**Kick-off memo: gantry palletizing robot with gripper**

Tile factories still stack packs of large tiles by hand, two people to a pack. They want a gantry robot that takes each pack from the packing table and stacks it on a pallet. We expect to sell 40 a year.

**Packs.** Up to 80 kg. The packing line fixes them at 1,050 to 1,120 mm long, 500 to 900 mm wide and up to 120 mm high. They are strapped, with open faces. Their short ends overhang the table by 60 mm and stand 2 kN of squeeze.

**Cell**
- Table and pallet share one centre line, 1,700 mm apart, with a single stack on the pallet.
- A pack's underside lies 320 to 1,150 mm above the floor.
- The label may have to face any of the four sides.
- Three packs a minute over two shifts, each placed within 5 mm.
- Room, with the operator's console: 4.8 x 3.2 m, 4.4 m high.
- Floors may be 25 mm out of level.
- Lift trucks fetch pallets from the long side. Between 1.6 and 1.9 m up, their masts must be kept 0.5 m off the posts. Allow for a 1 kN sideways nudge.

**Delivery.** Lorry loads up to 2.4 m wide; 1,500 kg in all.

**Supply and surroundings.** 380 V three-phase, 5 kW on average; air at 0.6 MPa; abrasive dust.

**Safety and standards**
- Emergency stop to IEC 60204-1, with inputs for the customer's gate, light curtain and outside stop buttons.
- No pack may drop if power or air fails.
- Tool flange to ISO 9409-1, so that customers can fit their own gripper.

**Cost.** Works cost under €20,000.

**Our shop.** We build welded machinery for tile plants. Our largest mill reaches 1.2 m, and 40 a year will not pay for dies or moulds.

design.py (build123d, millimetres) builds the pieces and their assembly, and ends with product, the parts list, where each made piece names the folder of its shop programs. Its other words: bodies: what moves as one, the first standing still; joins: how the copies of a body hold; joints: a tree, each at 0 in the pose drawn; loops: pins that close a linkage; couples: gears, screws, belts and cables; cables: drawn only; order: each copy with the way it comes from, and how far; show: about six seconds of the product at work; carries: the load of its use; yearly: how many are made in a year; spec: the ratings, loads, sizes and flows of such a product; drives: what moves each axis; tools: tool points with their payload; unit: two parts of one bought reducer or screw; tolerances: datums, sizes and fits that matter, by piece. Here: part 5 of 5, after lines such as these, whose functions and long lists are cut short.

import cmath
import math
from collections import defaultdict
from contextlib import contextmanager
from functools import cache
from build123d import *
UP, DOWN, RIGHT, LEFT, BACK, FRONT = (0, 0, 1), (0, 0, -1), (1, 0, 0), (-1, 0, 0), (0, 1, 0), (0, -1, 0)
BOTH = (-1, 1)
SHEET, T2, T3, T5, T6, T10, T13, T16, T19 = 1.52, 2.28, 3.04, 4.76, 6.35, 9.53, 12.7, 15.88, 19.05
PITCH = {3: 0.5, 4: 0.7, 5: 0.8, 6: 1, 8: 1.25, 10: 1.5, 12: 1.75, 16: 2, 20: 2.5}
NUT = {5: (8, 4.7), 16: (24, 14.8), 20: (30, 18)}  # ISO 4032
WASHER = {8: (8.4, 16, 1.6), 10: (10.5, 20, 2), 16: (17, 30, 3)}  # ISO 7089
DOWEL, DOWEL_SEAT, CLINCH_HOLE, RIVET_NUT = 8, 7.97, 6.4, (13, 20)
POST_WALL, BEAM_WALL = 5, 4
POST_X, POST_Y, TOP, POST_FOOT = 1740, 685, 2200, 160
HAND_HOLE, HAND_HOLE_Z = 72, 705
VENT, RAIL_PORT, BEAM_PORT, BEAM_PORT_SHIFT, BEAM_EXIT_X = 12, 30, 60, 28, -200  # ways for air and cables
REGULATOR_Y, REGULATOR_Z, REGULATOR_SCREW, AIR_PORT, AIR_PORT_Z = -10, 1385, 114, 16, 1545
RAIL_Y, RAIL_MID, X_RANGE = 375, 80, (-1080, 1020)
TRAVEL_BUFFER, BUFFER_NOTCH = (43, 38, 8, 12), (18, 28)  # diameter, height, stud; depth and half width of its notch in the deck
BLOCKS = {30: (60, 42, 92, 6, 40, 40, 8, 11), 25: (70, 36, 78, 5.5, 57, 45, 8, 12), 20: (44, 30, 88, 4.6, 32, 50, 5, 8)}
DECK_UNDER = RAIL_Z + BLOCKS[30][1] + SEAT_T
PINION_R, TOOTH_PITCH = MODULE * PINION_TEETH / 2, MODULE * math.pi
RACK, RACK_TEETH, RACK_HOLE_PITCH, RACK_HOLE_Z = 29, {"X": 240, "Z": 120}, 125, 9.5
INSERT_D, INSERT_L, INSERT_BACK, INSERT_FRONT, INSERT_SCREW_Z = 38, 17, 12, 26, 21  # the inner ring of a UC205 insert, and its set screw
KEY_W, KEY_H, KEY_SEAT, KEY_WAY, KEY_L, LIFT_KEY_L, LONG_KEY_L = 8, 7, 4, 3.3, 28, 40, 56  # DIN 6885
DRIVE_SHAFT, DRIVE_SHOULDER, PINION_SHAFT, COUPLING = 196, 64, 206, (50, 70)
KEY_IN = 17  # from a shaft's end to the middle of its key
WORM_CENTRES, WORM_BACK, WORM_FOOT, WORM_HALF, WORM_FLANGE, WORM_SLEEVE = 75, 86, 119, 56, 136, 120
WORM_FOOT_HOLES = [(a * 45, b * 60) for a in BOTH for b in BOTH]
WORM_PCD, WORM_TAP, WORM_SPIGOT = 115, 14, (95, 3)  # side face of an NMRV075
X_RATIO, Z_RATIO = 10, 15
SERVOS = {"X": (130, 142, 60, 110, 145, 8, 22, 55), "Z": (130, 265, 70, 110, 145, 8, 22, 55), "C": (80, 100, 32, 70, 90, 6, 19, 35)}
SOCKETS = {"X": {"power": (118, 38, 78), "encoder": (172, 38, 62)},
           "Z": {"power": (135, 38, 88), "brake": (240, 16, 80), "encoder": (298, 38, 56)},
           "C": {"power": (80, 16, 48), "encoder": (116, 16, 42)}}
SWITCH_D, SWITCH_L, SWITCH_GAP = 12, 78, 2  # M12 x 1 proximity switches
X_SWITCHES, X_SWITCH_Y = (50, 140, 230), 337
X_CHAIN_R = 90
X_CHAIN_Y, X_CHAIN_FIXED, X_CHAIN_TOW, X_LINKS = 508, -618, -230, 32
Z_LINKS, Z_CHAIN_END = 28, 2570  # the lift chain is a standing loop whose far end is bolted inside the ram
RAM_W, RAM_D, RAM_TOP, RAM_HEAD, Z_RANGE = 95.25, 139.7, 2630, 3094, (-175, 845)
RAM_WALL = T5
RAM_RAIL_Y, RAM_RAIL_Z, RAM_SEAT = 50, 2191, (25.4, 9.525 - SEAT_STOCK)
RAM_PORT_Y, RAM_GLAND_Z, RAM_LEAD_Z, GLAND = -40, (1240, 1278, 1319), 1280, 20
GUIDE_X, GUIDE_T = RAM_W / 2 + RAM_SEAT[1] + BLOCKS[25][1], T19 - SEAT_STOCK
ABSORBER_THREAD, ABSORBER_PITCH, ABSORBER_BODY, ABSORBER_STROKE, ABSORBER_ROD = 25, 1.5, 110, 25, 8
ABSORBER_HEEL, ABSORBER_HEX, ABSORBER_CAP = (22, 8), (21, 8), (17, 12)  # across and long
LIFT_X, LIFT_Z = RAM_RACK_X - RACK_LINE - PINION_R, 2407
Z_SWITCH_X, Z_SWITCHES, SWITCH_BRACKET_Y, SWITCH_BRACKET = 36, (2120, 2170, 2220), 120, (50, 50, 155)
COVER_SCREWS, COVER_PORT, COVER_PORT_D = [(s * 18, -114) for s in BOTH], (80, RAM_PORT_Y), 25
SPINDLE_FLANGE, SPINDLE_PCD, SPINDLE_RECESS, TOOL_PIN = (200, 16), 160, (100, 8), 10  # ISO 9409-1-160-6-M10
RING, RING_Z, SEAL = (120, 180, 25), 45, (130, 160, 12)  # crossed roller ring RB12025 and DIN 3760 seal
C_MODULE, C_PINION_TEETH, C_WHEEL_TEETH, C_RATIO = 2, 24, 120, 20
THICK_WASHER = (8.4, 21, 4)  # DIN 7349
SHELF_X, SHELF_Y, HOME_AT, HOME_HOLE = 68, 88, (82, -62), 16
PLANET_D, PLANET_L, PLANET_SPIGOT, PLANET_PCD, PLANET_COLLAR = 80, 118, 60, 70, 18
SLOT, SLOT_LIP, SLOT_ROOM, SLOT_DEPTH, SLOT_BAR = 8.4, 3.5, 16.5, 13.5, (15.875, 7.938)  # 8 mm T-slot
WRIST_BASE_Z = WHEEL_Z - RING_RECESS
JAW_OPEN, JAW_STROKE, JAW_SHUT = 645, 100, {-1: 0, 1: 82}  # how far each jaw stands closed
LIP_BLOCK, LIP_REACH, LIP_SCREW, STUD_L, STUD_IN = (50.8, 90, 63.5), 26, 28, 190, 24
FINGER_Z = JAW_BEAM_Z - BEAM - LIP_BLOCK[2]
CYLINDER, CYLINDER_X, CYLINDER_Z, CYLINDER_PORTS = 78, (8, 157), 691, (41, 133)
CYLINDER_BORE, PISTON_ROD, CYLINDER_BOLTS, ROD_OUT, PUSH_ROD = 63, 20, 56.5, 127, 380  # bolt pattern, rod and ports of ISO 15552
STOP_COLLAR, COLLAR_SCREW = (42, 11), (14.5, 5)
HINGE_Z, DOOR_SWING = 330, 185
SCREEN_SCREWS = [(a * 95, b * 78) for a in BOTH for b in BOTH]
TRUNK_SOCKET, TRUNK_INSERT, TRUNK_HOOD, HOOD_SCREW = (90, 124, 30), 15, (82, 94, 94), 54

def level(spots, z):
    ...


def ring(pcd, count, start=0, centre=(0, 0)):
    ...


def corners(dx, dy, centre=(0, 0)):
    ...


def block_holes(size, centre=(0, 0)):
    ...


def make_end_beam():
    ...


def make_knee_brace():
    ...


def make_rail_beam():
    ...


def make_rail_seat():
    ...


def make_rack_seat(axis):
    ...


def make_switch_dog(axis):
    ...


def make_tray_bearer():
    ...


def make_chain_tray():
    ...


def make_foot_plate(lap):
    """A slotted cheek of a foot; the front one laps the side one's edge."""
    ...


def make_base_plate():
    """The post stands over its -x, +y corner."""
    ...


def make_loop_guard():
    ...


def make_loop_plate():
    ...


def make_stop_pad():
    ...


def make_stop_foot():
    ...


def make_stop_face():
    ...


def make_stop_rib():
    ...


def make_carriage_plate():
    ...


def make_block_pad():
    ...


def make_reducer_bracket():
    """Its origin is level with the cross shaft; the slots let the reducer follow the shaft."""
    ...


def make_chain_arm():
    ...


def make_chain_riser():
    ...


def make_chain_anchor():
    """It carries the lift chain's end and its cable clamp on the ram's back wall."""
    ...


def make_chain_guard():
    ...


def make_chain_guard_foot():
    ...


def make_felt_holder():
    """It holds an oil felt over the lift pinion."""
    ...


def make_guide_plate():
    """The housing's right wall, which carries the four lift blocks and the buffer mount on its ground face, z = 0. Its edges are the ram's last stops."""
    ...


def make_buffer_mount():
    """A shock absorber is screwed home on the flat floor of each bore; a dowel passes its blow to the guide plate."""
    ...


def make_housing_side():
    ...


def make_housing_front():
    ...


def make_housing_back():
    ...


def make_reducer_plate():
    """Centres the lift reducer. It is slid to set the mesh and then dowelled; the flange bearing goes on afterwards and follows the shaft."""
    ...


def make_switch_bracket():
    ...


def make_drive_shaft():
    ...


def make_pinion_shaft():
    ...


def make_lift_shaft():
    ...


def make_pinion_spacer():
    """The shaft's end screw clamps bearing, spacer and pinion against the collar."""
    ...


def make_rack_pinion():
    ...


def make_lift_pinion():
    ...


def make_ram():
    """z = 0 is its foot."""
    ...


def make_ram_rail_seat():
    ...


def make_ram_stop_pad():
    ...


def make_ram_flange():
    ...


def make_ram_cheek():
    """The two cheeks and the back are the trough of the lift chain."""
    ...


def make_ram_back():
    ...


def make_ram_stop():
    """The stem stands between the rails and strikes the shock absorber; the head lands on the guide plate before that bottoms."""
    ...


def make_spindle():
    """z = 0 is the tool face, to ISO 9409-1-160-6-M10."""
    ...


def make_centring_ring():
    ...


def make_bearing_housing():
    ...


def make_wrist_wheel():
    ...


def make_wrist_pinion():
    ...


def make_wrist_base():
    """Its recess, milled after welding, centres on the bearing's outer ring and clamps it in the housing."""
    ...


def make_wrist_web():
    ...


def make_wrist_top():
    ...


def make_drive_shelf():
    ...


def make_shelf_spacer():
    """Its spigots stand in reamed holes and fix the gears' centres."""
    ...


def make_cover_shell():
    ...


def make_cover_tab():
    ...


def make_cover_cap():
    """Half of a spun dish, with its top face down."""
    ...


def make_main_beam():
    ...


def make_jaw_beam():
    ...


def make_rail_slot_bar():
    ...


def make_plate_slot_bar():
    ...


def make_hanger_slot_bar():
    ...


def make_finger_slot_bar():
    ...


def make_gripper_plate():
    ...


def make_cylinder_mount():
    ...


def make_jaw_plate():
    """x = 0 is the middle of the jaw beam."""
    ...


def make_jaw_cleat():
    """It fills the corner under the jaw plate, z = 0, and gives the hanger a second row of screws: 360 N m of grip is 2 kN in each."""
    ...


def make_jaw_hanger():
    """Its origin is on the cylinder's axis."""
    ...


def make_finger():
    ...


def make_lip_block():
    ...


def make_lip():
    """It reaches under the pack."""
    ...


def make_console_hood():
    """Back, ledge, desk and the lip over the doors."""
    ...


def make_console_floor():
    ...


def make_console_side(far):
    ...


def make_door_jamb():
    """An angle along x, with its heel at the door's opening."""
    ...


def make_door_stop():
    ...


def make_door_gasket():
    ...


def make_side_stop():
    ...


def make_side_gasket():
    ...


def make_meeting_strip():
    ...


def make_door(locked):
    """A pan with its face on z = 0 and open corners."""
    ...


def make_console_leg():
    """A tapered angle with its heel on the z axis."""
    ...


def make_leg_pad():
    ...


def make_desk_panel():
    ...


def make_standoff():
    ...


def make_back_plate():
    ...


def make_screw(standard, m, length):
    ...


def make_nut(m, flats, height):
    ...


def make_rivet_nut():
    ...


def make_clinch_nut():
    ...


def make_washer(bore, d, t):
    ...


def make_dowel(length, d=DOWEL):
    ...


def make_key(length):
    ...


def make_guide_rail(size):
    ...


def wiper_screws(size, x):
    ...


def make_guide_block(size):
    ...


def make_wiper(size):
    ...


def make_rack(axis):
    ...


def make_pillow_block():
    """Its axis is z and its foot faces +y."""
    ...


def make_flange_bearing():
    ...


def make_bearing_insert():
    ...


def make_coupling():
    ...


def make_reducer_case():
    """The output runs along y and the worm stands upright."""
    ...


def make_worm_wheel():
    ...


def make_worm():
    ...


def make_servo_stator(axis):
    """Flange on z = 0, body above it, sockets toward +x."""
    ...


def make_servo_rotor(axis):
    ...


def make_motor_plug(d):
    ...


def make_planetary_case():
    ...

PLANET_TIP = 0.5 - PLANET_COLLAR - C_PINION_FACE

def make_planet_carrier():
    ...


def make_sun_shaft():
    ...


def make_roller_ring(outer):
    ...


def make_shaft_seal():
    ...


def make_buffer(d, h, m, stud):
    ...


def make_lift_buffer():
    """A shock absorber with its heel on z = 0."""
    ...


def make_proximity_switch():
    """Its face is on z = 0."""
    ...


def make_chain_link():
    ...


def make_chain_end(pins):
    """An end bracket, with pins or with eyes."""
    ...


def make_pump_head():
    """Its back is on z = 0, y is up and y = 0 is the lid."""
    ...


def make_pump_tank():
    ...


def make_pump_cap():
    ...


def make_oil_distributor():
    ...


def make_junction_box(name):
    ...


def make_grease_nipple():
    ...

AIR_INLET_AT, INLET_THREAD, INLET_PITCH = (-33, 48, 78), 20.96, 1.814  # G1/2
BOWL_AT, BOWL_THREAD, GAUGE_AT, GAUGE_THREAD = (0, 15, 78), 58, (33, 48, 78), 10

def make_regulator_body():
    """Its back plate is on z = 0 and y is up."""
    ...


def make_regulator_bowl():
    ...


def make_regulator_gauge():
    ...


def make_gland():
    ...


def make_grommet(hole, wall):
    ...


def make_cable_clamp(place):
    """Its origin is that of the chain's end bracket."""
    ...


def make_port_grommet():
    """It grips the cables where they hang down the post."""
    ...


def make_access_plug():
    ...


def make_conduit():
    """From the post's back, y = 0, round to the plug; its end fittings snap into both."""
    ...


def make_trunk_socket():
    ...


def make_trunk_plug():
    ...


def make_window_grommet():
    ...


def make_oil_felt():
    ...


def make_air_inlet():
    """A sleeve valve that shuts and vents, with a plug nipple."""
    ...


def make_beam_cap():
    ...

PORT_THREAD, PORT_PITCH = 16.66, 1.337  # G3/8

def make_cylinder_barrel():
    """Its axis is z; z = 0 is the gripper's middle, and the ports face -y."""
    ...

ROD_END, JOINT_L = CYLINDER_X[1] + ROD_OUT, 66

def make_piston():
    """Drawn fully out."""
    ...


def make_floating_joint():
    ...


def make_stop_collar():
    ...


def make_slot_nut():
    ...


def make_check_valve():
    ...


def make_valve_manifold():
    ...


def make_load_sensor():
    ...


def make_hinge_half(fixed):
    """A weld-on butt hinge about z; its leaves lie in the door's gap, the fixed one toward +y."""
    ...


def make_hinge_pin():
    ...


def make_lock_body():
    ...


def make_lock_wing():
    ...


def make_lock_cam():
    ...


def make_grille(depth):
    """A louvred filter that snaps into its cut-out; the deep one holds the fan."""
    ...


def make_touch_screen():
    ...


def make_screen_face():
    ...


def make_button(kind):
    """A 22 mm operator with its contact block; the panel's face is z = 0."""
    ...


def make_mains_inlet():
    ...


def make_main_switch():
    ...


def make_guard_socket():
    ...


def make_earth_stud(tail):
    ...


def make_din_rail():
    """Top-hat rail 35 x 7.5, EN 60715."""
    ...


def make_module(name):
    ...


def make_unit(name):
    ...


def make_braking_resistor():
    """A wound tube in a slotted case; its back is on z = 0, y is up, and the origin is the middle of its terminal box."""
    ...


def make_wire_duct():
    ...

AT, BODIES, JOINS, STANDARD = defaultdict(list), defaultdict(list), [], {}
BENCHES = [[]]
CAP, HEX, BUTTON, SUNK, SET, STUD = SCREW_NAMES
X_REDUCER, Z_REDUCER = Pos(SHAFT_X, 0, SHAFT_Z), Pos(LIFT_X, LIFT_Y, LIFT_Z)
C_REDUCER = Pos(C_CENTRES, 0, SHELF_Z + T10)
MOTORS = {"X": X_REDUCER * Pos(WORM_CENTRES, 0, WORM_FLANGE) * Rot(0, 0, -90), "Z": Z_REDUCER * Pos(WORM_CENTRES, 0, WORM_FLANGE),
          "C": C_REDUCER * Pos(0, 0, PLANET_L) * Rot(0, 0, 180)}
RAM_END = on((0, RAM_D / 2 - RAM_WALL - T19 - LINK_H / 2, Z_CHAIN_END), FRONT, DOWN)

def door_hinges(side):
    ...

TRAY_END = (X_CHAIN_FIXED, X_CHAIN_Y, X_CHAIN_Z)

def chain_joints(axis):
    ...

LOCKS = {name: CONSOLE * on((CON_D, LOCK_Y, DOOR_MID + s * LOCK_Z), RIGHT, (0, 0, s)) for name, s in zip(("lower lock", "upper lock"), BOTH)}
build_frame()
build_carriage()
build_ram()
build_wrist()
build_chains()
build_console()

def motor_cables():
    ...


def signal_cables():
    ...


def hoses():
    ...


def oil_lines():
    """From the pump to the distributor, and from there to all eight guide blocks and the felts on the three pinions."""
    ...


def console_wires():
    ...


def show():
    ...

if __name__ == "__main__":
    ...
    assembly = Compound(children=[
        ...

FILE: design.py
        *[at * make_end_beam() for at in AT["End beam"]],  # End beam
        *[at * make_knee_brace() for at in AT["Knee brace"]],  # Knee brace
        *[at * make_rail_beam() for at in AT["Rail beam"]],  # Rail beam
        *[at * make_rail_seat() for at in AT["Rail seat"]],  # Rail seat
        *[at * make_rack_seat("X") for at in AT["Rack seat"]],  # Rack seat
        *[at * make_stop_pad() for at in AT["Stop pad"]],  # Stop pad
        *[at * make_switch_dog("X") for at in AT["Switch dog"]],  # Switch dog
        *[at * make_tray_bearer() for at in AT["Tray bearer"]],  # Tray bearer
        *[at * make_base_plate() for at in AT["Base plate"]],  # Base plate
        *[at * make_foot_plate(T10) for at in AT["Foot front"]],  # Foot front
        *[at * make_foot_plate(0) for at in AT["Foot side"]],  # Foot side
        *[at * make_washer(*WASHER[16]) for at in AT["Washer M16"]],  # Washer M16
        *[at * make_screw(HEX, 16, 35) for at in AT["Hex bolt M16x35"]],  # Hex bolt M16x35
        *[at * make_rivet_nut() for at in AT["Rivet nut"]],  # Rivet nut
        *[at * make_loop_plate() for at in AT["Loop plate"]],  # Loop plate
        *[at * make_loop_guard() for at in AT["Loop guard"]],  # Loop guard
        *[at * make_washer(*WASHER[10]) for at in AT["Washer M10"]],  # Washer M10
        *[at * make_screw(HEX, 10, 35) for at in AT["Hex bolt M10x35"]],  # Hex bolt M10x35
        *[at * make_guide_rail(30) for at in AT["Guide rail 30"]],  # Guide rail 30
        *[at * make_screw(CAP, 8, 25) for at in AT["Cap screw M8x25"]],  # Cap screw M8x25
        *[at * make_rack("X") for at in AT["X rack"]],  # X rack
        *[at * make_screw(CAP, 8, 30) for at in AT["Cap screw M8x30"]],  # Cap screw M8x30
        *[at * make_guide_block(30) for at in AT["Guide block 30"]],  # Guide block 30
        *[at * make_wiper(30) for at in AT["Wiper 30"]],  # Wiper 30
        *[at * make_screw(BUTTON, 3, 8) for at in AT["Button screw M3x8"]],  # Button screw M3x8
        *[at * make_stop_foot() for at in AT["Stop foot"]],  # Stop foot
        *[at * make_stop_face() for at in AT["Stop face"]],  # Stop face
        *[at * make_stop_rib() for at in AT["Stop rib"]],  # Stop rib
        *[at * make_screw(HEX, 10, 25) for at in AT["Hex bolt M10x25"]],  # Hex bolt M10x25
        *[at * make_chain_tray() for at in AT["Chain tray"]],  # Chain tray
        *[at * make_clinch_nut() for at in AT["Clinch nut"]],  # Clinch nut
        *[at * make_screw(BUTTON, 6, 12) for at in AT["Button screw M6x12"]],  # Button screw M6x12
        *[at * make_grommet(HAND_HOLE, BEAM_WALL) for at in AT["Beam grommet"]],  # Beam grommet
        *[at * make_port_grommet() for at in AT["Port grommet"]],  # Port grommet
        *[at * make_access_plug() for at in AT["Access plug"]],  # Access plug
        *[at * make_grommet(RAIL_PORT, POST_WALL) for at in AT["Rail grommet"]],  # Rail grommet
        *[at * make_earth_stud(0) for at in AT["Welded earth stud"]],  # Welded earth stud
        *[at * make_grommet(AIR_PORT, POST_WALL) for at in AT["Post grommet"]],  # Post grommet
        *[at * make_regulator_body() for at in AT["Regulator body"]],  # Regulator body
        *[at * make_regulator_bowl() for at in AT["Regulator bowl"]],  # Regulator bowl
        *[at * make_regulator_gauge() for at in AT["Regulator gauge"]],  # Regulator gauge
        *[at * make_screw(BUTTON, 5, 10) for at in AT["Button screw M5x10"]],  # Button screw M5x10
        *[at * make_air_inlet() for at in AT["Air inlet"]],  # Air inlet
        *[at * make_carriage_plate() for at in AT["Carriage plate"]],  # Carriage plate
        *[at * make_block_pad() for at in AT["Block pad"]],  # Block pad
        *[at * make_reducer_bracket() for at in AT["Reducer bracket"]],  # Reducer bracket
        *[at * make_reducer_case() for at in AT["X reducer case"]],  # X reducer case
        *[at * make_worm_wheel() for at in AT["X worm wheel"]],  # X worm wheel
        *[at * make_worm() for at in AT["X worm"]],  # X worm
        *[at * make_screw(HEX, 10, 30) for at in AT["Hex bolt M10x30"]],  # Hex bolt M10x30
        *[at * make_drive_shaft() for at in AT["Drive shaft"]],  # Drive shaft
        *[at * make_key(28) for at in AT["Key 28"]],  # Key 28
        *[at * make_key(56) for at in AT["Key 56"]],  # Key 56
        *[at * make_pillow_block() for at in AT["Pillow block"]],  # Pillow block
        *[at * make_bearing_insert() for at in AT["Pillow insert"]],  # Pillow insert
        *[at * make_pinion_shaft() for at in AT["Pinion shaft"]],  # Pinion shaft
        *[at * make_screw(SET, 6, 6) for at in AT["Set screw M6x6"]],  # Set screw M6x6
        *[at * make_rack_pinion() for at in AT["Rack pinion"]],  # Rack pinion
        *[at * make_screw(SET, 8, 10) for at in AT["Set screw M8x10"]],  # Set screw M8x10
        *[at * make_coupling() for at in AT["Coupling"]],  # Coupling
        *[at * make_screw(SET, 8, 12) for at in AT["Set screw M8x12"]],  # Set screw M8x12
        *[at * make_screw(CAP, 10, 30) for at in AT["Cap screw M10x30"]],  # Cap screw M10x30
        *[at * make_guide_plate() for at in AT["Guide plate"]],  # Guide plate
        *[at * make_oil_felt() for at in AT["Oil felt"]],  # Oil felt
        *[at * make_guide_block(25) for at in AT["Guide block 25"]],  # Guide block 25
        *[at * make_wiper(25) for at in AT["Wiper 25"]],  # Wiper 25
        *[at * make_screw(CAP, 8, 20) for at in AT["Cap screw M8x20"]],  # Cap screw M8x20
        *[at * make_housing_side() for at in AT["Housing side"]],  # Housing side
        *[at * make_felt_holder() for at in AT["Felt holder"]],  # Felt holder
        *[at * make_screw(CAP, 10, 35) for at in AT["Cap screw M10x35"]],  # Cap screw M10x35
        *[at * make_housing_front() for at in AT["Housing front"]],  # Housing front
        *[at * make_window_grommet() for at in AT["Window grommet"]],  # Window grommet
        *[at * make_chain_guard_foot() for at in AT["Chain guard foot"]],  # Chain guard foot
        *[at * make_chain_guard() for at in AT["Chain guard"]],  # Chain guard
        *[at * make_flange_bearing() for at in AT["Flange bearing"]],  # Flange bearing
        *[at * make_bearing_insert() for at in AT["Flange insert"]],  # Flange insert
        *[at * make_housing_back() for at in AT["Housing back"]],  # Housing back
        *[at * make_chain_arm() for at in AT["Chain arm"]],  # Chain arm
        *[at * make_screw(CAP, 6, 25) for at in AT["Cap screw M6x25"]],  # Cap screw M6x25
        *[at * make_buffer(*TRAVEL_BUFFER) for at in AT["Travel buffer"]],  # Travel buffer
        *[at * make_buffer_mount() for at in AT["Buffer mount"]],  # Buffer mount
        *[at * make_lift_buffer() for at in AT["Lift buffer"]],  # Lift buffer
        *[at * make_screw(CAP, 8, 40) for at in AT["Cap screw M8x40"]],  # Cap screw M8x40
        *[at * make_ram() for at in AT["Ram"]],  # Ram
        *[at * make_ram_flange() for at in AT["Ram flange"]],  # Ram flange
        *[at * make_ram_cheek() for at in AT["Ram cheek"]],  # Ram cheek
        *[at * make_ram_back() for at in AT["Ram back"]],  # Ram back
        *[at * make_ram_rail_seat() for at in AT["Ram rail seat"]],  # Ram rail seat
        *[at * make_ram_stop_pad() for at in AT["Ram stop pad"]],  # Ram stop pad
        *[at * make_rack_seat("Z") for at in AT["Ram rack seat"]],  # Ram rack seat
        *[at * make_switch_dog("Z") for at in AT["Ram dog"]],  # Ram dog
        *[at * make_guide_rail(25) for at in AT["Guide rail 25"]],  # Guide rail 25
        *[at * make_screw(CAP, 6, 20) for at in AT["Cap screw M6x20"]],  # Cap screw M6x20
        *[at * make_rack("Z") for at in AT["Z rack"]],  # Z rack
        *[at * make_ram_stop() for at in AT["Ram stop"]],  # Ram stop
        *[at * make_screw(CAP, 10, 65) for at in AT["Cap screw M10x65"]],  # Cap screw M10x65
        *[at * make_chain_end(False) for at in AT["Chain eye end"]],  # Chain eye end
        *[at * make_chain_anchor() for at in AT["Chain anchor"]],  # Chain anchor
        *[at * make_cable_clamp("Ram") for at in AT["Ram cable clamp"]],  # Ram cable clamp
        *[at * make_gland() for at in AT["Hose gland"]],  # Hose gland
        *[at * make_grommet(AIR_PORT, RAM_WALL) for at in AT["Ram grommet"]],  # Ram grommet
        *[at * make_reducer_case() for at in AT["Z reducer case"]],  # Z reducer case
        *[at * make_worm_wheel() for at in AT["Z worm wheel"]],  # Z worm wheel
        *[at * make_worm() for at in AT["Z worm"]],  # Z worm
        *[at * make_reducer_plate() for at in AT["Reducer plate"]],  # Reducer plate
        *[at * make_lift_shaft() for at in AT["Lift shaft"]],  # Lift shaft
        *[at * make_lift_pinion() for at in AT["Lift pinion"]],  # Lift pinion
        *[at * make_key(40) for at in AT["Key 40"]],  # Key 40
        *[at * make_pinion_spacer() for at in AT["Pinion spacer"]],  # Pinion spacer
        *[at * make_washer(10.5, 42, 4) for at in AT["Shaft end washer"]],  # Shaft end washer
        *[at * make_screw(CAP, 10, 20) for at in AT["Cap screw M10x20"]],  # Cap screw M10x20
        *[at * make_servo_stator("X") for at in AT["X stator"]],  # X stator
        *[at * make_servo_rotor("X") for at in AT["X rotor"]],  # X rotor
        *[at * make_motor_plug(38) for at in AT["Large plug"]],  # Large plug
        *[at * make_servo_stator("Z") for at in AT["Z stator"]],  # Z stator
        *[at * make_servo_rotor("Z") for at in AT["Z rotor"]],  # Z rotor
        *[at * make_motor_plug(16) for at in AT["Small plug"]],  # Small plug
        *[at * make_switch_bracket() for at in AT["Switch bracket"]],  # Switch bracket
        *[at * make_proximity_switch() for at in AT["Proximity switch"]],  # Proximity switch
        *[at * make_nut(SWITCH_D, 18, 6) for at in AT["Switch nut"]],  # Switch nut
        *[at * make_screw(CAP, 6, 16) for at in AT["Cap screw M6x16"]],  # Cap screw M6x16
        *[at * make_pump_head() for at in AT["Pump head"]],  # Pump head
        *[at * make_pump_tank() for at in AT["Pump tank"]],  # Pump tank
        *[at * make_pump_cap() for at in AT["Pump cap"]],  # Pump cap
        *[at * make_oil_distributor() for at in AT["Oil distributor"]],  # Oil distributor
        *[at * make_screw(CAP, 5, 30) for at in AT["Cap screw M5x30"]],  # Cap screw M5x30
        *[at * make_junction_box("Junction box") for at in AT["Junction box"]],  # Junction box
        *[at * make_gripper_plate() for at in AT["Gripper plate"]],  # Gripper plate
        *[at * make_dowel(30) for at in AT["Dowel 8x30"]],  # Dowel 8x30
        *[at * make_dowel(30, TOOL_PIN) for at in AT["Dowel 10x30"]],  # Dowel 10x30
        *[at * make_centring_ring() for at in AT["Centring ring"]],  # Centring ring
        *[at * make_main_beam() for at in AT["Main beam"]],  # Main beam
        *[at * make_plate_slot_bar() for at in AT["Plate slot bar"]],  # Plate slot bar
        *[at * make_rail_slot_bar() for at in AT["Rail slot bar"]],  # Rail slot bar
        *[at * make_guide_rail(20) for at in AT["Guide rail 20"]],  # Guide rail 20
        *[at * make_screw(CAP, 5, 20) for at in AT["Cap screw M5x20"]],  # Cap screw M5x20
        *[at * make_beam_cap() for at in AT["Beam cap"]],  # Beam cap
        *[at * make_slot_nut() for at in AT["Slot nut"]],  # Slot nut
        *[at * make_screw(CAP, 8, 12) for at in AT["Cap screw M8x12"]],  # Cap screw M8x12
        *[at * make_screw(SUNK, 8, 30) for at in AT["Sunk screw M8x30"]],  # Sunk screw M8x30
        *[at * make_valve_manifold() for at in AT["Valve manifold"]],  # Valve manifold
        *[at * make_screw(CAP, 5, 35) for at in AT["Cap screw M5x35"]],  # Cap screw M5x35
        *[at * make_junction_box("Gripper box") for at in AT["Gripper box"]],  # Gripper box
        *[at * make_load_sensor() for at in AT["Load sensor"]],  # Load sensor
        *[at * make_cylinder_barrel() for at in AT["Cylinder barrel"]],  # Cylinder barrel
        *[at * make_piston() for at in AT["Cylinder piston"]],  # Cylinder piston
        *[at * make_cylinder_mount() for at in AT["Cylinder mount"]],  # Cylinder mount
        *[at * make_check_valve() for at in AT["Check valve"]],  # Check valve
        *[at * make_screw(SUNK, 8, 35) for at in AT["Sunk screw M8x35"]],  # Sunk screw M8x35
        *[at * make_guide_block(20) for at in AT["Guide block 20"]],  # Guide block 20
        *[at * make_wiper(20) for at in AT["Wiper 20"]],  # Wiper 20
        *[at * make_jaw_plate() for at in AT["Jaw plate"]],  # Jaw plate
        *[at * make_jaw_cleat() for at in AT["Jaw cleat"]],  # Jaw cleat
        *[at * make_screw(CAP, 5, 22) for at in AT["Cap screw M5x22"]],  # Cap screw M5x22
        *[at * make_stop_collar() for at in AT["Stop collar"]],  # Stop collar
        *[at * make_screw(CAP, 5, 16) for at in AT["Cap screw M5x16"]],  # Cap screw M5x16
        *[at * make_floating_joint() for at in AT["Floating joint"]],  # Floating joint
        *[at * make_screw(STUD, 16, 380) for at in AT["Threaded rod M16x380"]],  # Threaded rod M16x380
        *[at * make_nut(16, *NUT[16]) for at in AT["Nut M16"]],  # Nut M16
        *[at * make_jaw_beam() for at in AT["Jaw beam"]],  # Jaw beam
        *[at * make_hanger_slot_bar() for at in AT["Hanger slot bar"]],  # Hanger slot bar
        *[at * make_jaw_hanger() for at in AT["Jaw hanger"]],  # Jaw hanger
        *[at * make_washer(*WASHER[8]) for at in AT["Washer M8"]],  # Washer M8
        *[at * make_screw(HEX, 8, 30) for at in AT["Hex bolt M8x30"]],  # Hex bolt M8x30
        *[at * make_finger_slot_bar() for at in AT["Finger slot bar"]],  # Finger slot bar
        *[at * make_finger() for at in AT["Finger"]],  # Finger
        *[at * make_lip_block() for at in AT["Lip block"]],  # Lip block
        *[at * make_screw(CAP, 8, 16) for at in AT["Cap screw M8x16"]],  # Cap screw M8x16
        *[at * make_lip() for at in AT["Lip"]],  # Lip
        *[at * make_screw(SUNK, 5, 16) for at in AT["Sunk screw M5x16"]],  # Sunk screw M5x16
        *[at * make_screw(STUD, 16, 190) for at in AT["Threaded rod M16x190"]],  # Threaded rod M16x190
        *[at * make_spindle() for at in AT["Spindle"]],  # Spindle
        *[at * make_bearing_housing() for at in AT["Bearing housing"]],  # Bearing housing
        *[at * make_shaft_seal() for at in AT["Shaft seal"]],  # Shaft seal
        *[at * make_grease_nipple() for at in AT["Grease nipple"]],  # Grease nipple
        *[at * make_roller_ring(True) for at in AT["Outer ring"]],  # Outer ring
        *[at * make_roller_ring(False) for at in AT["Inner ring"]],  # Inner ring
        *[at * make_wrist_base() for at in AT["Wrist base"]],  # Wrist base
        *[at * make_wrist_web() for at in AT["Wrist web"]],  # Wrist web
        *[at * make_wrist_top() for at in AT["Wrist top"]],  # Wrist top
        *[at * make_wrist_wheel() for at in AT["Wrist wheel"]],  # Wrist wheel
        *[at * make_dowel(40) for at in AT["Dowel 8x40"]],  # Dowel 8x40
        *[at * make_screw(CAP, 8, 45) for at in AT["Cap screw M8x45"]],  # Cap screw M8x45
        *[at * make_shelf_spacer() for at in AT["Shelf spacer"]],  # Shelf spacer
        *[at * make_drive_shelf() for at in AT["Drive shelf"]],  # Drive shelf
        *[at * make_planetary_case() for at in AT["C reducer case"]],  # C reducer case
        *[at * make_planet_carrier() for at in AT["Planet carrier"]],  # Planet carrier
        *[at * make_sun_shaft() for at in AT["Sun shaft"]],  # Sun shaft
        *[at * make_wrist_pinion() for at in AT["Wrist pinion"]],  # Wrist pinion
        *[at * make_washer(6.6, 30, 3) for at in AT["Pinion washer"]],  # Pinion washer
        *[at * make_washer(*THICK_WASHER) for at in AT["Thick washer"]],  # Thick washer
        *[at * make_servo_stator("C") for at in AT["C stator"]],  # C stator
        *[at * make_servo_rotor("C") for at in AT["C rotor"]],  # C rotor
        *[at * make_screw(SUNK, 10, 30) for at in AT["Sunk screw M10x30"]],  # Sunk screw M10x30
        *[at * make_cover_shell() for at in AT["Cover shell"]],  # Cover shell
        *[at * make_cover_cap() for at in AT["Cover cap"]],  # Cover cap
        *[at * make_cover_tab() for at in AT["Cover tab"]],  # Cover tab
        *[at * make_grommet(COVER_PORT_D, SHEET) for at in AT["Cover grommet"]],  # Cover grommet
        *[at * make_chain_riser() for at in AT["Chain riser"]],  # Chain riser
        *[at * make_cable_clamp("Tray") for at in AT["Tray cable clamp"]],  # Tray cable clamp
        *[at * make_screw(CAP, 5, 45) for at in AT["Cap screw M5x45"]],  # Cap screw M5x45
        *[at * make_chain_end(True) for at in AT["Chain pin end"]],  # Chain pin end
        *[at * make_screw(BUTTON, 5, 30) for at in AT["Button screw M5x30"]],  # Button screw M5x30
        *[at * make_cable_clamp("Arm") for at in AT["Arm cable clamp"]],  # Arm cable clamp
        *[at * make_chain_link() for at in AT["Travel chain link"]],  # Travel chain link
        *[at * make_chain_link() for at in AT["Chain link"]],  # Chain link
        *[at * make_console_floor() for at in AT["Console floor"]],  # Console floor
        *[at * make_console_hood() for at in AT["Console hood"]],  # Console hood
        *[at * make_console_side(False) for at in AT["Console near side"]],  # Console near side
        *[at * make_door_stop() for at in AT["Door stop"]],  # Door stop
        *[at * make_console_side(True) for at in AT["Console far side"]],  # Console far side
        *[at * make_side_stop() for at in AT["Side stop"]],  # Side stop
        *[at * make_door_jamb() for at in AT["Door jamb"]],  # Door jamb
        *[at * make_hinge_half(True) for at in AT["Hinge fixed leaf"]],  # Hinge fixed leaf
        *[at * make_standoff() for at in AT["Standoff"]],  # Standoff
        *[at * make_console_leg() for at in AT["Console leg"]],  # Console leg
        *[at * make_leg_pad() for at in AT["Leg pad"]],  # Leg pad
        *[at * make_door_gasket() for at in AT["Door gasket"]],  # Door gasket
        *[at * make_side_gasket() for at in AT["Side gasket"]],  # Side gasket
        *[at * make_grille(70) for at in AT["Filter fan"]],  # Filter fan
        *[at * make_grille(20) for at in AT["Outlet filter"]],  # Outlet filter
        *[at * make_mains_inlet() for at in AT["Mains inlet"]],  # Mains inlet
        *[at * make_screw(BUTTON, 5, 16) for at in AT["Button screw M5x16"]],  # Button screw M5x16
        *[at * make_nut(5, *NUT[5]) for at in AT["Nut M5"]],  # Nut M5
        *[at * make_main_switch() for at in AT["Main switch"]],  # Main switch
        *[at * make_trunk_socket() for at in AT["Trunk socket"]],  # Trunk socket
        *[at * make_guard_socket() for at in AT["Guard socket"]],  # Guard socket
        *[at * make_back_plate() for at in AT["Back plate"]],  # Back plate
        *[at * make_din_rail() for at in AT["DIN rail"]],  # DIN rail
        *[at * make_screw(BUTTON, 5, 8) for at in AT["Button screw M5x8"]],  # Button screw M5x8
        *[at * make_earth_stud(6) for at in AT["Earth stud"]],  # Earth stud
        *[at * make_wire_duct() for at in AT["Wire duct"]],  # Wire duct
        *[at * make_unit("Mains filter") for at in AT["Mains filter"]],  # Mains filter
        *[at * make_unit("Servo drive") for at in AT["Servo drive"]],  # Servo drive
        *[at * make_braking_resistor() for at in AT["Braking resistor"]],  # Braking resistor
        *[at * make_module("Main breaker") for at in AT["Main breaker"]],  # Main breaker
        *[at * make_module("Control breaker") for at in AT["Control breaker"]],  # Control breaker
        *[at * make_module("Power supply") for at in AT["Power supply"]],  # Power supply
        *[at * make_module("Controller") for at in AT["Controller"]],  # Controller
        *[at * make_module("Relay bank") for at in AT["Relay bank"]],  # Relay bank
        *[at * make_module("Safety relay") for at in AT["Safety relay"]],  # Safety relay
        *[at * make_module("Contactor") for at in AT["Contactor"]],  # Contactor
        *[at * make_module("Brake relay") for at in AT["Brake relay"]],  # Brake relay
        *[at * make_module("Terminal row") for at in AT["Terminal row"]],  # Terminal row
        *[at * make_screw(HEX, 8, 16) for at in AT["Hex bolt M8x16"]],  # Hex bolt M8x16
        *[at * make_door(False) for at in AT["Left door"]],  # Left door
        *[at * make_hinge_half(False) for at in AT["Hinge door leaf"]],  # Hinge door leaf
        *[at * make_meeting_strip() for at in AT["Meeting strip"]],  # Meeting strip
        *[at * make_hinge_pin() for at in AT["Hinge pin"]],  # Hinge pin
        *[at * make_door(True) for at in AT["Right door"]],  # Right door
        *[at * make_lock_body() for at in AT["Lock body"]],  # Lock body
        *[at * make_nut(22, 27, 6) for at in AT["Button nut"]],  # Button nut
        *[at * make_lock_wing() for at in AT["Lock wing"]],  # Lock wing
        *[at * make_lock_cam() for at in AT["Lock cam"]],  # Lock cam
        *[at * make_desk_panel() for at in AT["Desk panel"]],  # Desk panel
        *[at * make_touch_screen() for at in AT["Touch screen"]],  # Touch screen
        *[at * make_screen_face() for at in AT["Screen face"]],  # Screen face
        *[at * make_screw(BUTTON, 4, 8) for at in AT["Button screw M4x8"]],  # Button screw M4x8
        *[at * make_button("push") for at in AT["Start button"]],  # Start button
        *[at * make_button("push") for at in AT["Reset button"]],  # Reset button
        *[at * make_button("stop") for at in AT["Stop button"]],  # Stop button
        *[at * make_button("selector") for at in AT["Selector"]],  # Selector
        *[at * make_trunk_plug() for at in AT["Trunk plug"]],  # Trunk plug
        *[at * make_conduit() for at in AT["Trunk conduit"]],  # Trunk conduit
    ])


WHITE, GREY, YELLOW, BLUE, BLACK = "#e6e6e2 paint", "#c2c4c8 paint", "#f5b312 paint", "#1553a8 paint", "#1c1e22 paint"
PLATED, ALLOY = "#c6cf92 zinc steel", "anodised aluminium"
S235, DC01, C45, AL6061 = "mild steel S235", "steel DC01", "steel C45", "aluminium 6061-T6"

MADE = [
    (S235, WHITE, ["Right-hand post", "Left-hand post", "Front beam", "Rear beam", "End beam", "End rail", "Knee brace", "Rail beam", "Rail seat", "Rack seat",
                   "Stop pad", "Switch dog", "Tray bearer", "Nut plate", "Base plate", "Foot front", "Foot side", "Loop guard", "Loop plate",
                   "Carriage plate", "Block pad", "Reducer bracket", "Chain arm", "Chain riser", "Guide plate", "Housing side", "Housing front",
                   "Housing back", "Reducer plate", "Switch bracket", "Ram", "Ram flange", "Ram cheek", "Ram rail seat", "Ram rack seat",
                   "Ram stop pad", "Wrist base", "Wrist web", "Wrist top", "Drive shelf", "Jack plate", "Felt holder", "Chain guard", "Chain guard foot",
                   "Ram back", "Ram dog", "Buffer mount"]),
    (S235, PLATED, ["Stop foot", "Stop face", "Stop rib", "Ram stop", "Finger"]),
    (S235, "zinc steel", ["Rail slot bar", "Plate slot bar", "Hanger slot bar", "Finger slot bar", "Shelf spacer", "Chain anchor", "Pinion spacer"]),
    (C45, "blackened steel", ["Drive shaft", "Pinion shaft", "Rack pinion", "Lift pinion", "Wrist pinion", "Wrist wheel", "Spindle", "Bearing housing", "Centring ring"]),
    ("alloy steel 42CrMo4", "blackened steel", ["Lift shaft"]),  # bar sold quenched and tempered
    (DC01, WHITE, ["Chain tray"]),
    (DC01, YELLOW, ["Cover shell", "Cover cap", "Cover tab"]),
    (DC01, GREY, ["Console hood", "Console floor", "Console near side", "Console far side", "Door jamb", "Door stop", "Console leg", "Leg pad",
                  "Left door", "Right door", "Meeting strip", "Side stop", "Desk panel"]),
    (S235, GREY, ["Standoff"]),
    (AL6061, ALLOY, ["Gripper plate", "Cylinder mount", "Jaw plate", "Jaw cleat", "Jaw hanger", "Lip block"]),
    ("aluminium 6063-T6", ALLOY, ["Main beam", "Jaw beam"]),
    ("stainless steel 304", "stainless steel", ["Lip"]),
    ("galvanised steel DX51D", "zinc steel", ["Back plate"]),
    ("foam", "black foam", ["Door gasket", "Side gasket"]),
]


def bought(name, finish, material, grams=None, threads=None):
    piece = {"bought": name, "finish": finish, "material": material, "grams": grams, "threads": threads}
    return {key: value for key, value in piece.items() if value}


def thread(points, way, d, depth, pitch=None, male=False):
    """Threads that run in from points on a face that looks along way."""
    return [{"male": male, "d": d, "pitch": pitch or PITCH[d], "from": p, "to": Vector(p) - Vector(way) * depth} for p in points]


def servo_pieces(axis, name, grams):
    sockets = [t for z, d, reach in SOCKETS[axis].values() for t in thread([(reach + 8, 0, z)], RIGHT, d - 6, 8, 1, True)]
    return {f"{axis} stator": bought(name, BLACK, "aluminium", grams[0], sockets), f"{axis} rotor": bought(name, "steel", "steel", grams[1])}


def reducer_pieces(axis, ratio):
    name = f"worm gearbox reducer NMRV075, ratio {ratio}, low backlash, 130 servo flange, with bearings and lip seals"
    threads = (thread(level(ring(SERVOS[axis][4], 4, 45, (WORM_CENTRES, 0)), WORM_FLANGE), UP, 8, 16)
               + thread([(x, -WORM_HALF, z) for x, z in ring(WORM_PCD, 4, 45)], FRONT, 8, WORM_TAP)
               + thread([(WORM_FOOT, y, z) for y, z in WORM_FOOT_HOLES], RIGHT, 10, 22))
    return {f"{axis} reducer case": bought(name, BLUE, "aluminium", 5200, threads), f"{axis} worm wheel": bought(name, "bronze", "bronze", 2700),
            f"{axis} worm": bought(name, "steel", "steel", 1100)}


def guide_pieces(size, grams):
    name, (_, h, length, *_, m, depth) = f"ball linear guide size {size}, hardened rail with blocks", BLOCKS[size]
    ends = [t for s in BOTH for t in thread(wiper_screws(size, s * length / 2), (s, 0, 0), 3, 7)]
    return {f"Guide rail {size}": bought(name, "steel", "steel"), f"Wiper {size}": bought(name, "#c0222a plastic", "plastic"),
            f"Guide block {size}": bought(name, "blackened steel", "steel", grams, thread(level(block_holes(size), h), UP, m, depth) + ends)}


TAPPED = {"Carriage plate": thread([(x, X_SWITCH_Y, T19) for x in X_SWITCHES], UP, SWITCH_D, T19, 1),
          "Switch bracket": thread([(0, 0, z - DECK_UNDER) for z in Z_SWITCHES], FRONT, SWITCH_D, T5, 1),
          "Drive shelf": thread([(*HOME_AT, T10)], UP, SWITCH_D, T10, 1), "Lip block": thread([(0, 0, LIP_BLOCK[2])], UP, 16, STUD_IN + 4)}
BARE_INSIDE = ("Right-hand post", "Left-hand post", "Ram")  # the tubes keep their mill scale
PLANETARY = "planetary reducer size 80, two stages, ratio 20, 120 Nm, output bearings for 4 kN radial"
CROSSED = "crossed roller bearing RB12025, 120 x 180 x 25"
AIR_CYLINDER = "compact double-acting air cylinder 63 x 100 with extended rod and two reed switches"
CHAIN = "cable drag chain 34 x 58, pitch 55"
TRUNK_CONNECTOR = "modular heavy-duty connector 32 B, 500 V 40 A, with earth, motor, brake, shielded encoder and bus modules"
OIL_PUMP, FILTER_REGULATOR = "oil pump 24 V 20 W with 1.5 l tank", "air filter regulator G1/2, 10 bar, with gauge"
HINGE, LOCK, HMI = "weld-on cabinet hinge 60", "quarter-turn cam lock with key-locked wing", "touch screen 7 inch 24 V 8 W"
PANEL_THREAD = thread([(0, 0, 0)], UP, 22, 16, 1.5, True)
BOUGHT = {
    **servo_pieces("X", "AC servo motor 380 V 1.5 kW 4.77 Nm 3000 rpm with multi-turn absolute encoder", (5200, 2000)),
    **servo_pieces("Z", "AC servo motor 380 V 2 kW 7.7 Nm 2500 rpm, 3000 at most, with 24 V 16 Nm spring brake and multi-turn encoder", (9000, 3500)),
    **servo_pieces("C", "AC servo motor 380 V 750 W 2.39 Nm 3000 rpm with multi-turn absolute encoder", (2100, 800)),
    **reducer_pieces("X", X_RATIO), **reducer_pieces("Z", Z_RATIO),
    **guide_pieces(30, 800), **guide_pieces(25, 590), **guide_pieces(20, 390),
    "C reducer case": bought(PLANETARY, "aluminium", "aluminium", 1600, thread(level(ring(PLANET_PCD, 4, 45), 0), DOWN, 6, 14)
                             + thread(level(ring(SERVOS["C"][4], 4, 45), PLANET_L), UP, 6, 16)),
    "Planet carrier": bought(PLANETARY, "steel", "steel", 700, thread([(0, 0, PLANET_TIP)], DOWN, 6, 16)),
    "Sun shaft": bought(PLANETARY, "steel", "steel", 400),
    "Large plug": bought("servo motor plug, keyed, shell size 22", "black plastic", "plastic", 90, thread([(0, 0, 0)], DOWN, 32, 8, 1)),
    "Small plug": bought("servo motor plug, keyed, shell size 10", "zinc steel", "zinc", 20, thread([(0, 0, 0)], DOWN, 10, 8, 1)),
    **{f"{axis} rack": bought(f"gear rack module 3, 29 x 29, {teeth} hardened teeth", "blackened steel", "steel") for axis, teeth in RACK_TEETH.items()},
    "Pillow block": bought("pillow block ball bearing UCP205", "#23303a paint", "cast iron", 650),
    "Pillow insert": bought("pillow block ball bearing UCP205", "steel", "steel", 150, thread([(0, -INSERT_D / 2, INSERT_SCREW_Z)], FRONT, 6, 6.5)),
    "Flange bearing": bought("flange ball bearing UCFT205", "#23303a paint", "cast iron", 500),
    "Flange insert": bought("flange ball bearing UCFT205", "steel", "steel", 150, thread([(0, -INSERT_D / 2, INSERT_SCREW_Z)], FRONT, 6, 6.5)),
    "Outer ring": bought(CROSSED, "steel", "steel", 1400), "Inner ring": bought(CROSSED, "steel", "steel", 1200),
    "Shaft seal": bought("radial shaft seal 130 x 160 x 12, DIN 3760", "black rubber", "rubber NBR", 110),
    "Coupling": bought("rigid keyed shaft coupling 25 x 50 x 70", "blackened steel", "steel", None,
                       thread([(-COUPLING[0] / 2, 0, z) for z in (KEY_IN, COUPLING[1] - KEY_IN)], LEFT, 8, 12.5)),
    **{f"Key {length}": bought(f"parallel key DIN 6885 A 8 x 7 x {length}", "steel", "steel") for length in (KEY_L, LIFT_KEY_L, LONG_KEY_L)},
    "Rivet nut": bought("knurled flush blind rivet nut M10", "zinc steel", "steel", None, thread([(0, 0, 0)], UP, 10, RIVET_NUT[1])),
    "Shaft end washer": bought("shaft end washer 10.5 x 42 x 4", "zinc steel", "steel"),
    "Pinion washer": bought("shaft end washer 6.6 x 30 x 3", "zinc steel", "steel"),
    "Thick washer": bought("thick washer DIN 7349, 8.4 x 21 x 4", "zinc steel", "steel"),
    "Travel buffer": bought("elastomer profile damper 43 x 38 with M8 stud, 18 stroke, 150 J", "#e8e4d8 plastic", "polyurethane", 50,
                            thread([(0, 0, 0)], UP, *TRAVEL_BUFFER[2:], male=True)),
    "Lift buffer": bought("self-compensating hydraulic shock absorber M25 x 1.5, 25 stroke, 220 J", "blackened steel", "steel", 350,
                          thread([(0, 0, ABSORBER_BODY)], UP, ABSORBER_THREAD, ABSORBER_BODY - ABSORBER_HEEL[1], ABSORBER_PITCH, True)),
    "Proximity switch": bought("inductive proximity sensor M12 24 V, flush, range 4 mm", "nickel", "brass", 35, thread([(0, 0, SWITCH_L)], UP, SWITCH_D, SWITCH_L, 1, True)),
    "Chain link": bought(CHAIN, "black plastic", "PA6"), "Chain pin end": bought(CHAIN, "black plastic", "PA6"),
    "Chain eye end": bought(CHAIN, "black plastic", "PA6"), "Travel chain link": bought(f"{CHAIN}, R{X_CHAIN_R}", "black plastic", "PA6"),
    "Pump head": bought(OIL_PUMP, BLACK, "steel", 1600), "Pump tank": bought(OIL_PUMP, "#dfe6e6 plastic", "PA6", 400),
    "Pump cap": bought(OIL_PUMP, "#e3c93a plastic", "PA6", 15),
    "Oil distributor": bought("oil distributor, eleven metered outlets", "brass", "brass", 700),
    "Grease nipple": bought("grease nipple DIN 71412 A M6", "zinc steel", "steel", None, thread([(0, 0, 0)], UP, 6, 5.5, male=True)),
    "Junction box": bought("fieldbus I/O box with IO-Link master port, ten M12 sockets, 24 V, outputs 2 A on their own supply", "black plastic", "PA6", 220),
    "Gripper box": bought("IO-Link hub class B, eight M12 sockets of two inputs or outputs, 24 V", "black plastic", "PA6", 190),
    "Regulator body": bought(FILTER_REGULATOR, BLACK, "aluminium", 800, thread([BOWL_AT], FRONT, BOWL_THREAD, 11, 1.5)
                             + thread([GAUGE_AT], RIGHT, GAUGE_THREAD, 11, 1) + thread([AIR_INLET_AT], LEFT, INLET_THREAD, 14, INLET_PITCH)),
    "Air inlet": bought("3/2 hand slide valve G1/2 with plug nipple", "nickel", "brass", 110, thread([(0, 0, 0)], UP, INLET_THREAD, 10, INLET_PITCH, True)),
    "Regulator bowl": bought(FILTER_REGULATOR, "#b4b4b0 paint", "aluminium", 200, thread([(0, 0, 0)], UP, BOWL_THREAD, 8, 1.5, True)),
    "Regulator gauge": bought(FILTER_REGULATOR, "#4a72b8 plastic", "plastic", 60, thread([(0, 0, 0)], UP, GAUGE_THREAD, 8, 1, True)),
    "Hose gland": bought("cable gland M20", "black plastic", "PA6", 12, thread([(0, 0, 0)], UP, GLAND, RAM_WALL + 1, 1.5, True)),
    "Beam grommet": bought("grommet 72 for a wall of 4", "black rubber", "rubber"),
    "Port grommet": bought("slit cord grip grommet 60 for eight cables", "black rubber", "rubber"),
    "Access plug": bought("blanking grommet 68 for a wall of 4", "white rubber", "rubber"),
    "Rail grommet": bought("grommet 30 for a wall of 5", "black rubber", "rubber"),
    "Trunk conduit": bought("corrugated cable conduit 67 with two snap-in end fittings", "black plastic", "PA6", 450),
    "Trunk socket": bought(TRUNK_CONNECTOR + ", bulkhead socket", "grey paint", "aluminium", 550, thread([(0, s * HOOD_SCREW, TRUNK_SOCKET[2]) for s in BOTH], UP, 6, 14)),
    "Trunk plug": bought(TRUNK_CONNECTOR + ", keyed plug", "grey paint", "aluminium", 750),
    "Ram cable clamp": bought("strain relief clamp for five cables", "black plastic", "PA6"),
    "Window grommet": bought("slit cord grip grommet 70 x 36 for five cables", "black rubber", "rubber"),
    "Cover grommet": bought("grommet 25 for a wall of 1.5", "black rubber", "rubber"),
    **{f"{place} cable clamp": bought(f"stacked strain relief clamp for eight cables, {place.lower()} end", "black plastic", "PA6") for place in ("Tray", "Arm")},
    "Oil felt": bought("oil felt plug 26 x 26", "dark grey felt", "felt"),
    "Ram grommet": bought("grommet 16 for a wall of 4.8", "black rubber", "rubber"),
    "Post grommet": bought("grommet 16 for a wall of 5", "black rubber", "rubber"),
    "Beam cap": bought("end cap for 50 x 50 profile", "black plastic", "PA6"),
    "Cylinder barrel": bought(AIR_CYLINDER, ALLOY, "aluminium", 1300, thread(level(corners(CYLINDER_BOLTS, CYLINDER_BOLTS), CYLINDER_X[1]), UP, 8, 18)
                              + thread([(0, -CYLINDER / 2, z) for z in CYLINDER_PORTS], FRONT, PORT_THREAD, 7, PORT_PITCH)),
    "Cylinder piston": bought(AIR_CYLINDER, "chrome", "steel", 550, thread([(0, 0, ROD_END + 22)], UP, 16, 22, 1.5, True)),
    "Floating joint": bought("floating rod joint M16", "zinc steel", "steel", None, thread([(0, 0, 0)], DOWN, 16, 26, 1.5) + thread([(0, 0, JOINT_L)], UP, 16, 30)),
    "Stop collar": bought("slit clamp collar 20 x 42 x 11", "blackened steel", "steel", None, thread([(COLLAR_SCREW[0], -0.8, STOP_COLLAR[1] / 2)], BACK, 5, 13)),
    "Slot nut": bought("T-slot nut M8 for an 8 mm slot", "zinc steel", "steel", None, thread([(0, 0, 0)], DOWN, 8, SLOT_BAR[1])),
    "Check valve": bought("pilot check valve with flow control and manual bleed G3/8", "black plastic", "brass", 60, thread([(0, 0, 0)], UP, PORT_THREAD, 6, PORT_PITCH, True)),
    "Valve manifold": bought("manifold with two 5/3 exhaust-centre solenoid valves 24 V 3 W and one pressure regulator", ALLOY, "aluminium", 750),
    "Load sensor": bought("diffuse photoelectric sensor 24 V", "black plastic", "plastic", 40),
    "Hinge fixed leaf": bought(HINGE, GREY, S235), "Hinge door leaf": bought(HINGE, GREY, S235), "Hinge pin": bought(HINGE, "zinc steel", "steel"),
    "Lock body": bought(LOCK, "#7fb6d6 paint", "zinc", 45, PANEL_THREAD), "Lock wing": bought(LOCK, "#7fb6d6 paint", "zinc", 40),
    "Lock cam": bought(LOCK, "zinc steel", "steel", 40),
    "Filter fan": bought("snap-in cabinet filter fan 24 V 12 W", "#cfcdd8 plastic", "ABS V0", 800),
    "Outlet filter": bought("snap-in cabinet outlet filter", "#cfcdd8 plastic", "ABS V0", 300),
    "Mains inlet": bought("appliance inlet IEC 60309, 3P+N+E 400 V 32 A", "#b02a26 plastic", "PA6", 250),
    "Touch screen": bought(HMI, "#77767f plastic", "ABS V0", 600, thread(level(SCREEN_SCREWS, 0), DOWN, 4, 7)),
    "Screen face": bought(HMI, "#d5d3e2 plastic", "PET", 50),
    "Start button": bought("push button 22 mm, 24 V, green", "#2a7f7a plastic", "PA6", 45, PANEL_THREAD),
    "Reset button": bought("push button 22 mm, 24 V, black", "black plastic", "PA6", 45, PANEL_THREAD),
    "Stop button": bought("emergency stop button 22 mm, two break contacts", "#cc2a35 plastic", "PA6", 80, PANEL_THREAD),
    "Selector": bought("selector switch 22 mm, 24 V", "black plastic", "PA6", 55, PANEL_THREAD),
    "Button nut": bought("panel nut M22 x 1.5", "zinc steel", "steel", None, thread([(0, 0, 6)], UP, 22, 6, 1.5)),
    "Earth stud": bought("earth stud M5 with toothed lock washer and ring lugs", "brass", "brass", 8, thread([(0, 0, 0)], UP, 5, 6, male=True)),
    "Welded earth stud": bought("weld-on earth stud M5 with toothed lock washer and ring lugs", "zinc steel", S235, 8),
    "DIN rail": bought("top-hat rail 35 x 7.5 x 500", "zinc steel", "steel"), "Wire duct": bought("slotted wire duct 60 x 60", "grey plastic", "PVC"),
    "Main switch": bought("main isolator switch, 4-pole 400 V 32 A, padlockable handle, shrouded terminals", "#b02a26 plastic", "PA6-GF30 V0", 300),
    "Main breaker": bought("circuit breaker, 3-pole 400 V 25 A", "white plastic", "PA6-GF30 V0", 380),
    "Guard socket": bought("panel socket 22 mm, M12 8-pole, 24 V, for two two-channel guard circuits", "nickel", "brass", 40, PANEL_THREAD),
    "Brake relay": bought("safe brake relay 24 V 2 A, two force-guided contacts in series, with feedback and varistor", "yellow plastic", "PA6-GF30 V0", 180),
    "Control breaker": bought("circuit breaker, 2-pole 230 V 6 A", "white plastic", "PA6-GF30 V0", 240),
    "Power supply": bought("rail power supply 230 V to 24 V 10 A", "aluminium", "aluminium", 1000),
    "Controller": bought("programmable motion controller 24 V with fieldbus master, 24 inputs, 16 outputs", "dark grey plastic", "PC-ABS V0", 650),
    "Relay bank": bought("relay module, eight relays 24 V 6 A", "green plastic", "PA6-GF30 V0", 300),
    "Safety relay": bought("safety relay 24 V, four two-channel inputs, instant and delayed outputs", "yellow plastic", "PA6-GF30 V0", 300),
    "Contactor": bought("contactor, 3-pole 400 V 25 A, coil 24 V", "white plastic", "PA6-GF30 V0", 550),
    "Terminal row": bought("row of 48 terminal blocks", "grey plastic", "PA6-GF30 V0", 450),
    "Mains filter": bought("mains filter, three-phase 400 V 25 A", "aluminium", "aluminium", 1200),
    "Servo drive": bought("servo drive, three-phase 380 V, 8 A rated, 20 A peak, with quick stop, safe torque off and dynamic brake", "black plastic", "PC-ABS V0", 2500),
    "Braking resistor": bought("braking resistor 50 ohm 600 W in slotted steel case IP20, with terminal box and thermal switch", "zinc steel", "steel", 2500),
}


def joint(name, kind, parent, moves, at, axis, span=None, **more):
    return {"name": name, "type": kind, "on": parent, "moves": moves, "at": at, "axis": axis, **({"range": span} if span else {}), **more}


UNLOCKED = {name: 90 for name in LOCKS}
product = {
    "name": "Gantry palletizing robot with gripper",
    "yearly": 40,
    "pieces": {**{name: {"folder": name.lower().replace(" ", "_").replace("-", "_"), "material": material, "finish": finish,
                         **({"threads": TAPPED[name]} if name in TAPPED else {}), **({"inside": "blackened steel"} if name in BARE_INSIDE else {})}
                  for material, finish, names in MADE for name in names}, **BOUGHT, **STANDARD},
    "bodies": BODIES,
    "joins": JOINS,  # screws on carriage, ram and gripper are set with medium threadlocker
    # Near the ends of X the controller keeps the gripper between the end rails.
    "joints": [
        joint("X", "slide", "frame", "carriage", (0, RAIL_Y, TOP + 20), RIGHT, X_RANGE),
        joint("Z", "slide", "carriage", "ram", (GUIDE_X - 20, RAM_RAIL_Y, LIFT_Z), UP, Z_RANGE),
        joint("C", "hinge", "ram", "gripper", (0, 0, WRIST_BASE_Z - RING[2] / 2), UP, (-180, 180)),
        *[joint(name, "slide", "gripper", name, (s * 200, 0, CYLINDER_Z), (-s, 0, 0), (-JAW_SHUT[s], JAW_STROKE - JAW_SHUT[s]))
          for s, name in zip(BOTH, ("left jaw", "right jaw"))],
        joint("X shaft", "hinge", "carriage", "X shaft", X_REDUCER.position, BACK),
        joint("Z shaft", "hinge", "carriage", "Z shaft", Z_REDUCER.position, BACK),
        joint("C pinion", "hinge", "ram", "C pinion", C_REDUCER.position, UP),
        *[joint(f"{axis} rotor", "hinge", body, f"{axis} rotor", MOTORS[axis].position, UP) for axis, body in zip("XZC", ("carriage", "carriage", "ram"))],
        joint("right door", "hinge", "frame", "right door", door_hinges(1)[0].position, UP, (0, DOOR_SWING), after=UNLOCKED),
        joint("left door", "hinge", "frame", "left door", door_hinges(-1)[0].position, DOWN, (0, DOOR_SWING), after={**UNLOCKED, "right door": 90}),
        *[joint(name, "hinge", "right door", name, at.position, RIGHT, (0, 90)) for name, at in LOCKS.items()],
        *chain_joints("X"), *chain_joints("Z"),  # the links have moulded stops at the ends of these ranges
    ],
    "loops": [{"between": [f"X link {X_LINKS}", "frame"], "at": TRAY_END, "axis": BACK},
              {"between": [f"Z link {Z_LINKS}", "ram"], "at": RAM_END.position, "axis": RIGHT}],
    "couples": [
        {"follows": "X shaft", "drive": "X", "ratio": math.degrees(1 / PINION_R), "between": ["Rack pinion-1", "X rack-1"]},
        {"follows": "X rotor", "drive": "X shaft", "ratio": X_RATIO, "between": ["X worm-1", "X worm wheel-1"], "unit": True},
        {"follows": "Z shaft", "drive": "Z", "ratio": -math.degrees(1 / PINION_R), "between": ["Lift pinion-1", "Z rack-1"]},
        {"follows": "Z rotor", "drive": "Z shaft", "ratio": Z_RATIO, "between": ["Z worm-1", "Z worm wheel-1"], "unit": True},
        {"follows": "C pinion", "drive": "C", "ratio": -C_WHEEL_TEETH / C_PINION_TEETH, "between": ["Wrist pinion-1", "Wrist wheel-1"]},
        {"follows": "C rotor", "drive": "C pinion", "ratio": C_RATIO, "between": ["Sun shaft-1", "Planet carrier-1"], "unit": True},
    ],
    # X: 4.77 N m x 10 x 0.85 / 0.03 m. Z: 7.7 N m x 15 x 0.85 / 0.03 m. C: 2.39 N m x 20 x 5 x 0.85. Jaws: 2803 mm2 at 0.55 and 0.6 MPa, the right at 0.5.
    # The drives limit the peaks of Z and C to what the reducer and the spur teeth bear.
    # Z's drive also holds it to 500 mm/s, to spare its shock absorbers and pinion.
    # In their slow zones X brakes to 250 mm/s and Z to 100 mm/s, from which they stop between the limit switch and the buffers.
    # If that fails, the dampers of X and the shock absorbers of Z take the blow at full speed, but only if the motors no longer drive.
    # Against a control that drives on, direct limit switches are still to be added.
    "drives": [
        {"joint": "X", "by": ["X stator-1", "X rotor-1"], "rated": 1350, "peak": 4000, "speed": 940},
        {"joint": "Z", "by": ["Z stator-1", "Z rotor-1"], "rated": 3270, "peak": 6600, "speed": 500, "brake": True},
        {"joint": "C", "by": ["C stator-1", "C rotor-1"], "rated": 200, "peak": 400, "speed": 90},
        *[{"joint": name, "by": [f"Cylinder barrel-{k}", f"Cylinder piston-{k}"], "rated": rated, "peak": peak, "speed": 200}
          for k, name, rated, peak in ((1, "left jaw", 1540, 1680), (2, "right jaw", 1400, 1400))],
    ],
    # Packs are 1015 to 1150 long, with the stop collar set to suit, or shorter with the hangers reset on their rods; and 450 to 1000 wide.
    "tools": [{"on": "Gripper plate-1", "at": (0, 0, FINGER_Z), "payload_kg": 80}],
    # Rails:
    #   380 V three-phase, 25 A: mains inlet, main switch, main breaker, filter, two contactors in series, three drives (8 A rated, 20 A peak).
    #   DC bus, 540 to 780 V: linked between the three drives; drive 2's chopper feeds the braking resistor (16 A pulses, 3 x 1.5 mm2, d 8).
    #   The resistor's thermal switch lies in series with the contactors' coils.
    #   The doors need a key, and all terminals behind them are finger-safe.
    #   Earth: inlet to the back plate's stud; from there to cabinet, doors and desk panel, through the trunk plug to the frame, and by the motor cables to carriage and ram.
    #   230 V, 6 A: main breaker, control breaker, power supply.
    #   24 V, 10 A: power supply to controller, screen, safety relay, relays, fan and terminals. The outputs' 24 V passes the safety relay's instant contacts.
    #   Air, 0.6 MPa: slide valve, filter regulator, blue hose through both chains and the spindle, manifold, red hoses, check valves, cylinders.
    #   The left jaw closes to its stop collar with 1680 N and is the pack's datum; the manifold's regulator sets the right one to 0.5 MPa, 1400 N.
    # Loads, all through the trunk plug, on screened drag chain cables rated for bends of 7.5 d:
    #   X motor (4.5 A, 13.5 A peak): drive 1, 4 x 1.5 mm2, d 11. Z motor (6 A, 18 A peak): drive 2, 4 x 1.5 + 2 x 1 mm2, d 12.
    #   C motor (2.2 A, 6.6 A peak): drive 3, 4 x 0.75 mm2, d 8. Each encoder: its own drive, d 7; all count their turns with the power off, so no axis seeks its home.
    #   Z brake (1 A): the pair in the motor cable, from the brake relay, which closes only while both the safety relay and drive 2 release it.
    #   Carriage box: bus pairs, sensors' and outputs' 24 V in the d 11 cable. On its sockets: three switches each of X and Z, C's zero check, the oil pump (0.8 A),
    #   and the five-core IO-Link cable (d 8) to the gripper box. On that: each valve's two coils (0.13 A), each cylinder's two reed switches, the load sensor.
    #   Start, pause and two selectors: inputs 1 to 4.
    # Stopping:
    #   The safety relay reads the stop button and, by the guard sockets, the fence's gate switch, outside stop buttons and light curtain.
    #   At once it orders the drives' quick stop and cuts the outputs: the valves centre and the check valves lock both jaws, with their grip.
    #   After 0.5 s it takes off the torque and drops both contactors and the brake relay. It resets only if all three have opened.
    #   If the mains fail, the drives short their motors and the lift's brake falls in.
    "cables": motor_cables() + signal_cables() + hoses() + oil_lines() + console_wires(),
    "order": BENCHES[0],
    "show": show(),
    "carries": [{"on": [f"Lip-{k}" for k in range(1, 5)], "newtons": 785}],
    # These are dowelled at assembly, once the mesh is set.
    "tolerances": {"together": [["Housing back", "Reducer plate"]]},
    "spec": {"grams": 1100000, "volts": 380, "watts": 5000},
}
